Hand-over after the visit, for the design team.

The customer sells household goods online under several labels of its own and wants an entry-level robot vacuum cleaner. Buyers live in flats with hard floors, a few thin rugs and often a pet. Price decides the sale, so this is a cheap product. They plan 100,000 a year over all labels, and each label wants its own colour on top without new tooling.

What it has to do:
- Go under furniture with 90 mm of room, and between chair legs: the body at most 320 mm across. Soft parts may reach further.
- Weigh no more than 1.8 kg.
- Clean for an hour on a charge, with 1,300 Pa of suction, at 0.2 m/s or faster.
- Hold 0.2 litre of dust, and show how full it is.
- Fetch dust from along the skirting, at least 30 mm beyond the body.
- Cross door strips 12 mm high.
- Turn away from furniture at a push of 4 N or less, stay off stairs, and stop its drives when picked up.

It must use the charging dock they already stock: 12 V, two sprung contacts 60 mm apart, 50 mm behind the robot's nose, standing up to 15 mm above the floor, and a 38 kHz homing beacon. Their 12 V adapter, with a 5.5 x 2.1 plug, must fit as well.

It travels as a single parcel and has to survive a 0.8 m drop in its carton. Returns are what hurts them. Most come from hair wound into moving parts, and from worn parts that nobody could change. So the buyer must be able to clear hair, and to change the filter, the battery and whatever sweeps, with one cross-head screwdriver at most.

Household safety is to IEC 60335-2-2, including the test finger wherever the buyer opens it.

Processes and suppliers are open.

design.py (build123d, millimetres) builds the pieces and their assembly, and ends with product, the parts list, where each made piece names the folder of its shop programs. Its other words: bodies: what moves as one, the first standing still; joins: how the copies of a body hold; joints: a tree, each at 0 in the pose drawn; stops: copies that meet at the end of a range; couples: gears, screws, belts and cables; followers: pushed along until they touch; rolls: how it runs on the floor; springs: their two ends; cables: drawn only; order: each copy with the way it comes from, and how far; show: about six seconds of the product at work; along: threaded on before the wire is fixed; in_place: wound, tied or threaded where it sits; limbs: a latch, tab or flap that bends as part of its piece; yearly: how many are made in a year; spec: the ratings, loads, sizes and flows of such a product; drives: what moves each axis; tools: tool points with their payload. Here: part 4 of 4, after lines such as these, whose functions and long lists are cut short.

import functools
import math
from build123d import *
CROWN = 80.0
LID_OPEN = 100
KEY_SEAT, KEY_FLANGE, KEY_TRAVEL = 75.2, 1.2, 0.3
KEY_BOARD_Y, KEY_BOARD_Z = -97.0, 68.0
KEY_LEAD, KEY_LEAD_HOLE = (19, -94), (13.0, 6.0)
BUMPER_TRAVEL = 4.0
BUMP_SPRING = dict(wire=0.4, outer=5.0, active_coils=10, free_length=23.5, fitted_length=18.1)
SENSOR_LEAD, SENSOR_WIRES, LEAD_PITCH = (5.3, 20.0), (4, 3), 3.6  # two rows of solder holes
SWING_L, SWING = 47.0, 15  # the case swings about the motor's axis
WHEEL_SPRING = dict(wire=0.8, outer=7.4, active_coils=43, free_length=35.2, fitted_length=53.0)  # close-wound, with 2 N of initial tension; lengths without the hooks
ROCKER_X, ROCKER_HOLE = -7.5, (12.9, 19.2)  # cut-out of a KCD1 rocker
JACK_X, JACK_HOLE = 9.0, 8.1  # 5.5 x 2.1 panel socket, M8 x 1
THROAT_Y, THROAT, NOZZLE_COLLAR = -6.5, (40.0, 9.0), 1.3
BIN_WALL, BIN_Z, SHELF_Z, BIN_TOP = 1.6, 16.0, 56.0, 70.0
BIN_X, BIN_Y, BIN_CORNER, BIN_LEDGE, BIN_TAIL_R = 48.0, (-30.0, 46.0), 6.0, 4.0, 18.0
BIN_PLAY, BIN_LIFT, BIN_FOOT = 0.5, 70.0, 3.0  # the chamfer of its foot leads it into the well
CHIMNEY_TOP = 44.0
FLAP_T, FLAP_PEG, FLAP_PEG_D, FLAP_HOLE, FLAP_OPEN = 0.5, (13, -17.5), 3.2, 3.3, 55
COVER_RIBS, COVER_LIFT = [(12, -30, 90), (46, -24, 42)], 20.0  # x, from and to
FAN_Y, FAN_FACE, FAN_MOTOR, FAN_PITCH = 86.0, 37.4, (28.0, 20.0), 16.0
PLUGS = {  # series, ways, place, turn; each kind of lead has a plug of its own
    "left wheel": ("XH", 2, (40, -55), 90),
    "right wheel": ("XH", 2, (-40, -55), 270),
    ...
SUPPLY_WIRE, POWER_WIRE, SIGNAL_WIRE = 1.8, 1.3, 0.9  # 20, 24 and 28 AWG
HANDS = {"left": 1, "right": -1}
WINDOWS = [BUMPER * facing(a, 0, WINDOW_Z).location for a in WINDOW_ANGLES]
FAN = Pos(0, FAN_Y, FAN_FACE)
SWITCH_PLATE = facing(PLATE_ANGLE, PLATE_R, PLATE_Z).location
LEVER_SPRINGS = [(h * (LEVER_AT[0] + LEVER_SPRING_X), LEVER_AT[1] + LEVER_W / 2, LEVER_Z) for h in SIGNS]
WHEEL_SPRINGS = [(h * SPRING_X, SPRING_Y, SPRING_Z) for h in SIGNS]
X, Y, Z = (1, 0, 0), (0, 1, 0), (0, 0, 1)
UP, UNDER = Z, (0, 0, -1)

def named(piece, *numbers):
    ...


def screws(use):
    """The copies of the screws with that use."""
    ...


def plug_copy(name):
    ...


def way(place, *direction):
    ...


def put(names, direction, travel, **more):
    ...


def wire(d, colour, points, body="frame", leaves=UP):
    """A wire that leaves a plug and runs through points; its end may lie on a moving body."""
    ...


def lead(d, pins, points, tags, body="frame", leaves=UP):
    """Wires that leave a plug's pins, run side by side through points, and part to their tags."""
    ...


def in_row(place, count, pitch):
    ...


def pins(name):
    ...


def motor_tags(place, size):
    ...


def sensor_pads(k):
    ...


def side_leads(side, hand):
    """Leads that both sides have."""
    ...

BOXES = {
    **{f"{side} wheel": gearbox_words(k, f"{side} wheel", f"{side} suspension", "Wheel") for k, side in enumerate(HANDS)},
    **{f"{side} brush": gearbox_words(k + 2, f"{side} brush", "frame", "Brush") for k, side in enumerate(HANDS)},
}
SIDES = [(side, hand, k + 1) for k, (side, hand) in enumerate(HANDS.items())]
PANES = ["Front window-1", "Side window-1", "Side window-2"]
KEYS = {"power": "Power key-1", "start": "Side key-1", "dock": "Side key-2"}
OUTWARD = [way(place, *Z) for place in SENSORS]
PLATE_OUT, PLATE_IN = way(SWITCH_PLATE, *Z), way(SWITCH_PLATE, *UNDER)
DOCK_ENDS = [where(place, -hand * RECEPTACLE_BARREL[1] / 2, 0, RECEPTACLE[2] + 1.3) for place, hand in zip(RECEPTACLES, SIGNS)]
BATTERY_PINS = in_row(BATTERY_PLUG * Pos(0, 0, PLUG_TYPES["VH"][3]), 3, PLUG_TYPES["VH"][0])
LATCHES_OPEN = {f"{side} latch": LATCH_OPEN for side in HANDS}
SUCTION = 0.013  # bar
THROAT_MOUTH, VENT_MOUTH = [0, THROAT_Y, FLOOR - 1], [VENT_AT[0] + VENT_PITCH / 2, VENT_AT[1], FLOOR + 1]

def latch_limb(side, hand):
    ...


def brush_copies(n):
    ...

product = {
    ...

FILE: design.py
    "limbs": [
        {"name": "flap", "of": "Flap-1", "box": [[-BIN_X, THROAT_Y - THROAT[1] / 2 - 2, CHIMNEY_TOP - 1], [BIN_X, THROAT_Y + THROAT[1], CHIMNEY_TOP + 2]],
         "at": [0, THROAT_Y - THROAT[1] / 2 - 2, CHIMNEY_TOP + FLAP_T / 2], "axis": X, "range": [0, FLAP_OPEN]},
        *[latch_limb(side, hand) for side, hand in HANDS.items()],
    ],
    "springs": [
        *[{"copy": f"Wheel spring-{n}", "from": [f"{side} suspension", [x, y, z]], "to": ["frame", [x, y + WHEEL_SPRING["fitted_length"], z]]}
          for (side, _, n), (x, y, z) in zip(SIDES, WHEEL_SPRINGS)],
        *[{"copy": f"Lever spring-{n}", "from": [f"{side} lever", [x, y, z]], "to": ["frame", [x, y + BUMP_SPRING["fitted_length"], z]]}
          for (side, _, n), (x, y, z) in zip(SIDES, LEVER_SPRINGS)],
    ],
    "rolls": {"along": [0, -1, 0], "wheels": [["left wheel", "Tyre-1"], ["right wheel", "Tyre-2"], ["caster roller", "Caster roller-1"]]},
    "drives": [
        *[{"joint": f"{side} wheel", "by": [f"Wheel motor-{n}", f"Wheel motor shaft-{n}"], "rated": 0.09, "peak": 0.45, "speed": 450} for side, _, n in SIDES],
        *[{"joint": f"{side} brush", "by": [f"Brush motor-{n}", f"Brush motor shaft-{n}"], "rated": 0.03, "peak": 0.15, "speed": 810} for side, _, n in SIDES],
        {"joint": "impeller", "by": ["Blower motor-1", "Blower motor shaft-1"], "rated": 0.005, "peak": 0.012, "speed": 108000},
    ],
    "tools": [{"on": "Bin-1", "at": [0, sum(BIN_Y) / 2, BIN_Z + BIN_WALL], "payload_kg": 0.1}],
    # Rails, all on the main board:
    #   7.4 V, 2.7 A (7.8 A for a moment, with every drive at its peak): battery, VH3 lead, 5 A slow fuse, rocker switch on the VH4 lead; 20 AWG.
    #     The rocker cuts every drive; the power key stops them.
    #   12 V, 0.6 A: charging socket (VH4 lead) or dock contacts (PH3), through diodes to the two-cell charger, which gives 0.67 A. The controller reads the dock's voltage.
    #   3.3 V, 0.1 A: regulator; controller, keys, sensors, buzzer.
    # Wheel motors, 0.2 A: one bridge of an HR8833 each, which limits it to 0.85 A and so to the peak torque; XH2 leads. They have no brake and no encoder.
    # Brush motors, 0.15 A (0.75 A stalled): each has its own MOSFET, shunt and 0.25 A resettable fuse; PH2 leads.
    #   The right socket is wired the other way round, so that both brushes sweep inward.
    # Blower, 1.9 A (4.5 A at its peak): a logic-level MOSFET and a shunt, by which the controller cuts off a blocked impeller; VH2 lead, 20 AWG.
    # Obstacle and cliff sensors: six analogue inputs. Beacon receivers, 38 kHz, a left and right pair behind each window: six digital inputs. ZH7 leads.
    # Bump switches (open on a bump): one input each, ZH2 leads.
    # Lift switches: one input each, ZH3 leads. A wheel that pulls hard also swings down, so a lift counts only while that wheel draws no load current.
    # Keys: a resistor ladder, PH4 lead.
    "cables": [
        *[cable for side, hand in HANDS.items() for cable in side_leads(side, hand)],
        *lead(SUPPLY_WIRE, pins("blower"), [(44, -44.5, 62), (58, -42, 58), (64, -27, 50), (59, -7, 41), (59, 38, 40), (56, 50, 32), (46, 64, 25), (22, 80, 16.5)],
              motor_tags(FAN, FAN_MOTOR)),
        *lead(SUPPLY_WIRE, pins("switch plate")[2:], [(-36, -48, 62), (-58, -46, 60), (-65, -27, 51.5), (-59, -7, 43), (-59, 38, 43), (-57, 60, 42), (-60, 82, 43)],
              in_row(SWITCH_PLATE * Pos(ROCKER_X, 0, -16) * Rot(0, 0, 90), 2, 7)),
        *lead(SUPPLY_WIRE, pins("switch plate")[:2], [(-44, -42.5, 62), (-57, -40, 57), (-62, -27, 47.5), (-59, -7, 39), (-59, 38, 39), (-62, 60, 38), (-70, 78, 42)],
              in_row(SWITCH_PLATE * Pos(JACK_X, 0, -13), 2, 4)),
        # The pack's lead, 100 long, lies in a corner of the bay: the pack comes right out, and then a finger and thumb reach the plug's latch
        *lead(SUPPLY_WIRE, BATTERY_PINS, [(-35, -52, 18.5), (-34.5, -45, 16.6), *[(x, -41.5, 15.9) for x in (-30, -27, 28, 31)]],
              in_row(Pos(37, -42.7, 17.8), 3, 2), leaves=UNDER),
        *lead(SIGNAL_WIRE, pins("front sensor"), [(0, -106, 53), (0, -113, 51), (0, -117, 44)], sensor_pads(0)),
        # The keys' lead lies in a loop, so that the top can be lifted far enough to unplug it
        *lead(SIGNAL_WIRE, pins("keys"), [(21, -100, 54.5), (8, -93, 54), (-26, -93, 54), (-33, -99, 56), (-26, -103, 58.5), (-8, -95, 60), (12, -94, 60), (*KEY_LEAD, 63.5)],
              in_row(Pos(*KEY_LEAD, KEY_BOARD_Z), 4, LEAD_PITCH)),
        wire(POWER_WIRE, "red", [pins("dock")[0], (-22, -113, 54), (-17, -118, 45), (-15.5, -116, 31), (-15.7, -108, 27), (-21, -102.5, 24), DOCK_ENDS[1]]),
        wire(POWER_WIRE, "black", [pins("dock")[2], (-15, -110, 56.5), (8, -111, 56), (17, -118, 45), (15.5, -116, 31), (15.7, -108, 27), (21, -102.5, 24), DOCK_ENDS[0]]),
    ],
    "order": [
        {"put": ["Chassis-1"]},
        put(named("Dock contact", 1, 2), UNDER, 15), put(named("Receptacle", 1, 2), UP, 30),
        put(named("Cliff lens", *range(1, 7)), UP, 45),
        put(named("Exhaust foam", 1, 2), UP, 45),
        {"group": "caster", "steps": [
            {"put": ["Caster fork-1"]}, put("Caster stem-1", UNDER, 35),
            {"group": "roller", "steps": [{"put": ["Caster roller-1"]}, put("Caster axle-1", X, 25)]}, put("@roller", UNDER, 20),
        ]},
        put("@caster", UNDER, 30), put("Caster clip-1", [-1, 0, 0], 8),
        {"group": "nozzle", "steps": [{"put": ["Nozzle-1"]}, put("Scraper-1", UP, 15)]},
        put("@nozzle", UNDER, 10), put(screws("nozzle"), UNDER, 15), put("Inlet gasket-1", UP, 45),
        *[step for side in HANDS for step in ({"group": f"{side} brush drive", "steps": BOXES[f"{side} brush"]["steps"]}, put(f"@{side} brush drive", UP, 50))],
        put(screws("brush drives"), UP, 45),
        put(["Microswitch-3", "Microswitch button-3"], UP, 35), put(["Microswitch-4", "Microswitch button-4"], UP, 35),
        *[step for side, hand, n in SIDES for step in (
            {"group": f"{side} wheel module", "steps": [
                *BOXES[f"{side} wheel"]["steps"],
                {"group": f"{side} tyre", "steps": [{"put": [f"Wheel-{n}"]}, {"put": [f"Tyre-{n}"], "in_place": "poured"}]},  # moulded over it
                put(f"@{side} tyre", [hand, 0, 0], 20), put(screws("wheels")[n - 1], [hand, 0, 0], 20), put(screws("spring bosses")[n - 1], [-hand, 0, 0], 12),
            ]},
            put(f"@{side} wheel module", UP, 60), put(f"{side.title()} wheel cover-1", UP, 45),
        )],
        put(screws("covers"), UP, 40), put(screws("spring posts"), UP, 20), put(named("Wheel spring", 1, 2), UP, 20),
        {"group": "blower", "steps": [
            {"put": ["Scroll-1"]}, put(["Blower motor-1", "Blower motor shaft-1"], UNDER, 20), put(screws("blower motor"), UP, 20),
            {"group": "fan wheel", "steps": [{"put": ["Impeller-1"]}, put("Impeller shroud-1", UP, 10)]},
            put("@fan wheel", UP, 15), put("Scroll cover-1", UP, 10), put("Outlet gasket-1", UP, 10), put("Exhaust gasket-1", UNDER, 10),
            put(named("Grommet", 1, 2, 3), UNDER, 10),
        ]},
        put("@blower", UP, 45), put(screws("blower"), UP, 25),
        {"group": "switch plate", "steps": [
            {"put": ["Switch plate-1"]}, put("Rocker switch-1", PLATE_OUT, 25), put("Charging socket-1", PLATE_OUT, 25), put("Socket nut-1", PLATE_IN, 15),
        ]},
        put("@switch plate", UP, 35),
        put(["Microswitch-1", "Microswitch button-1"], UP, 30), put(["Microswitch-2", "Microswitch button-2"], UP, 30), put(screws("bump switches"), UP, 30),
        put("Bumper skirt-1", UP, 45), put(screws("guides"), UP, 30),
        *[step for n in (1, 2, 3) for step in (
            {"group": f"sensor {n}", "steps": [{"put": [f"Sensor board-{n}"]}, put(f"Sensor hood-{n}", OUTWARD[n - 1], 10)]}, put(f"@sensor {n}", UP, 45),
        )],
        put(named("Bumper lever", 1, 2), UP, 30), put(screws("levers"), UP, 30), put(named("Lever spring", 1, 2), UP, 30),
        {"group": "main board", "steps": [{"put": ["Main board-1"]}, put([plug_copy(name) for name in PLUGS], UP, 10), put("Battery connector-1", UNDER, 10)]},
        put("@main board", UP, 25), put(screws("board"), UP, 25),
        {"group": "top", "steps": [
            {"put": ["Top shell-1"]}, put(named("Magnet", 3, 4), UP, 15),
            {"group": "bin", "steps": [
                {"put": ["Bin-1"]}, put("Flap-1", UP, 30),
                {"group": "filter", "steps": [{"put": ["Filter frame-1"]}, put("Filter pleats-1", UNDER, 10), put("Filter seal-1", UNDER, 10), put("Prefilter-1", UNDER, 10)]},
                put("@filter", UP, 20),
                {"group": "cover", "steps": [{"put": ["Bin cover-1"]}, put("Cover seal-1", UNDER, 10)]}, put("@cover", UP, COVER_LIFT),
            ]},
            put("@bin", UP, BIN_LIFT),
            {"group": "lid", "steps": [{"put": ["Lid-1"]}, put(named("Magnet", 1, 2), UNDER, 15)]},
            put("@lid", UP, 20), put("Lid frame-1", UP, 20), put(screws("frame"), UNDER, 55),
            {"group": "key board", "steps": [{"put": ["Key board-1"]}, *[put([f"Tact switch-{n}", f"Tact button-{n}"], UP, 10) for n in (1, 2, 3)]]},
            put("@key board", UP, 15), put(screws("key board"), UP, 15),
            {"group": "panel", "steps": [{"put": ["Key panel-1"]}, put(list(KEYS.values()), UNDER, 15)]},
            put("@panel", UP, 15), put(screws("panel"), UNDER, 55),
        ]},
        put("@top", UP, 60), put(screws("case"), UNDER, 60),
        {"group": "bumper", "steps": [{"put": ["Bumper-1"]}, *[put(name, way(place, *UNDER), 15) for name, place in zip(PANES, WINDOWS)]]},
        put("@bumper", UP, 55), put(screws("skirt"), UNDER, 30),
        put("Battery-1", UNDER, 30), put("Battery door-1", UNDER, 15), put(screws("door"), UNDER, 20),
        put(named("Felt washer", 1, 2), UNDER, 15),
        *[step for n in (1, 2) for step in (
            # The arms are moulded over hub and tufts
            {"group": f"brush {n}", "steps": [{"put": [c for c in brush_copies(n) if "arms" not in c]}, {"put": [f"Brush arms-{n}"], "in_place": "poured"}]},
            put(f"@brush {n}", UNDER, 15),
        )],
        put(screws("brushes"), UNDER, 20),
    ],
    "show": [
        {"move": {"power key": KEY_TRAVEL}, "seconds": 0.2},
        {"move": {"power key": 0, "roll": 300, "left brush": 1080, "right brush": -1080, "impeller": -7200, "flap": FLAP_OPEN}, "seconds": 2, "steady": True},
        {"move": {"bumper": BUMPER_TRAVEL}, "seconds": 0.3},
        {"move": {"bumper": 0, "roll": 180, "caster swivel": 180, "left brush": 1800, "right brush": -1800, "impeller": -10800}, "seconds": 1.2},
        {"move": {"left suspension": SWING, "right suspension": SWING, "flap": 0}, "seconds": 0.4},
        {"move": {"left suspension": 0, "right suspension": 0, "lid": LID_OPEN}, "seconds": 1},
        {"move": {"bin": BIN_LIFT}, "seconds": 0.8},
        {"move": LATCHES_OPEN, "seconds": 0.2},
        {"move": {"bin cover": COVER_LIFT}, "seconds": 0.4},
    ],
    "spec": {
        "size": [None, 290, CROWN], "volts": 7.4, "watts": 20, "run_hours": 1,
        "grams": 1550,
        "flows": [{"of": "air", "bar": SUCTION, "in": THROAT_MOUTH, "out": VENT_MOUTH, "open": {"flap": FLAP_OPEN}}],
    },
}
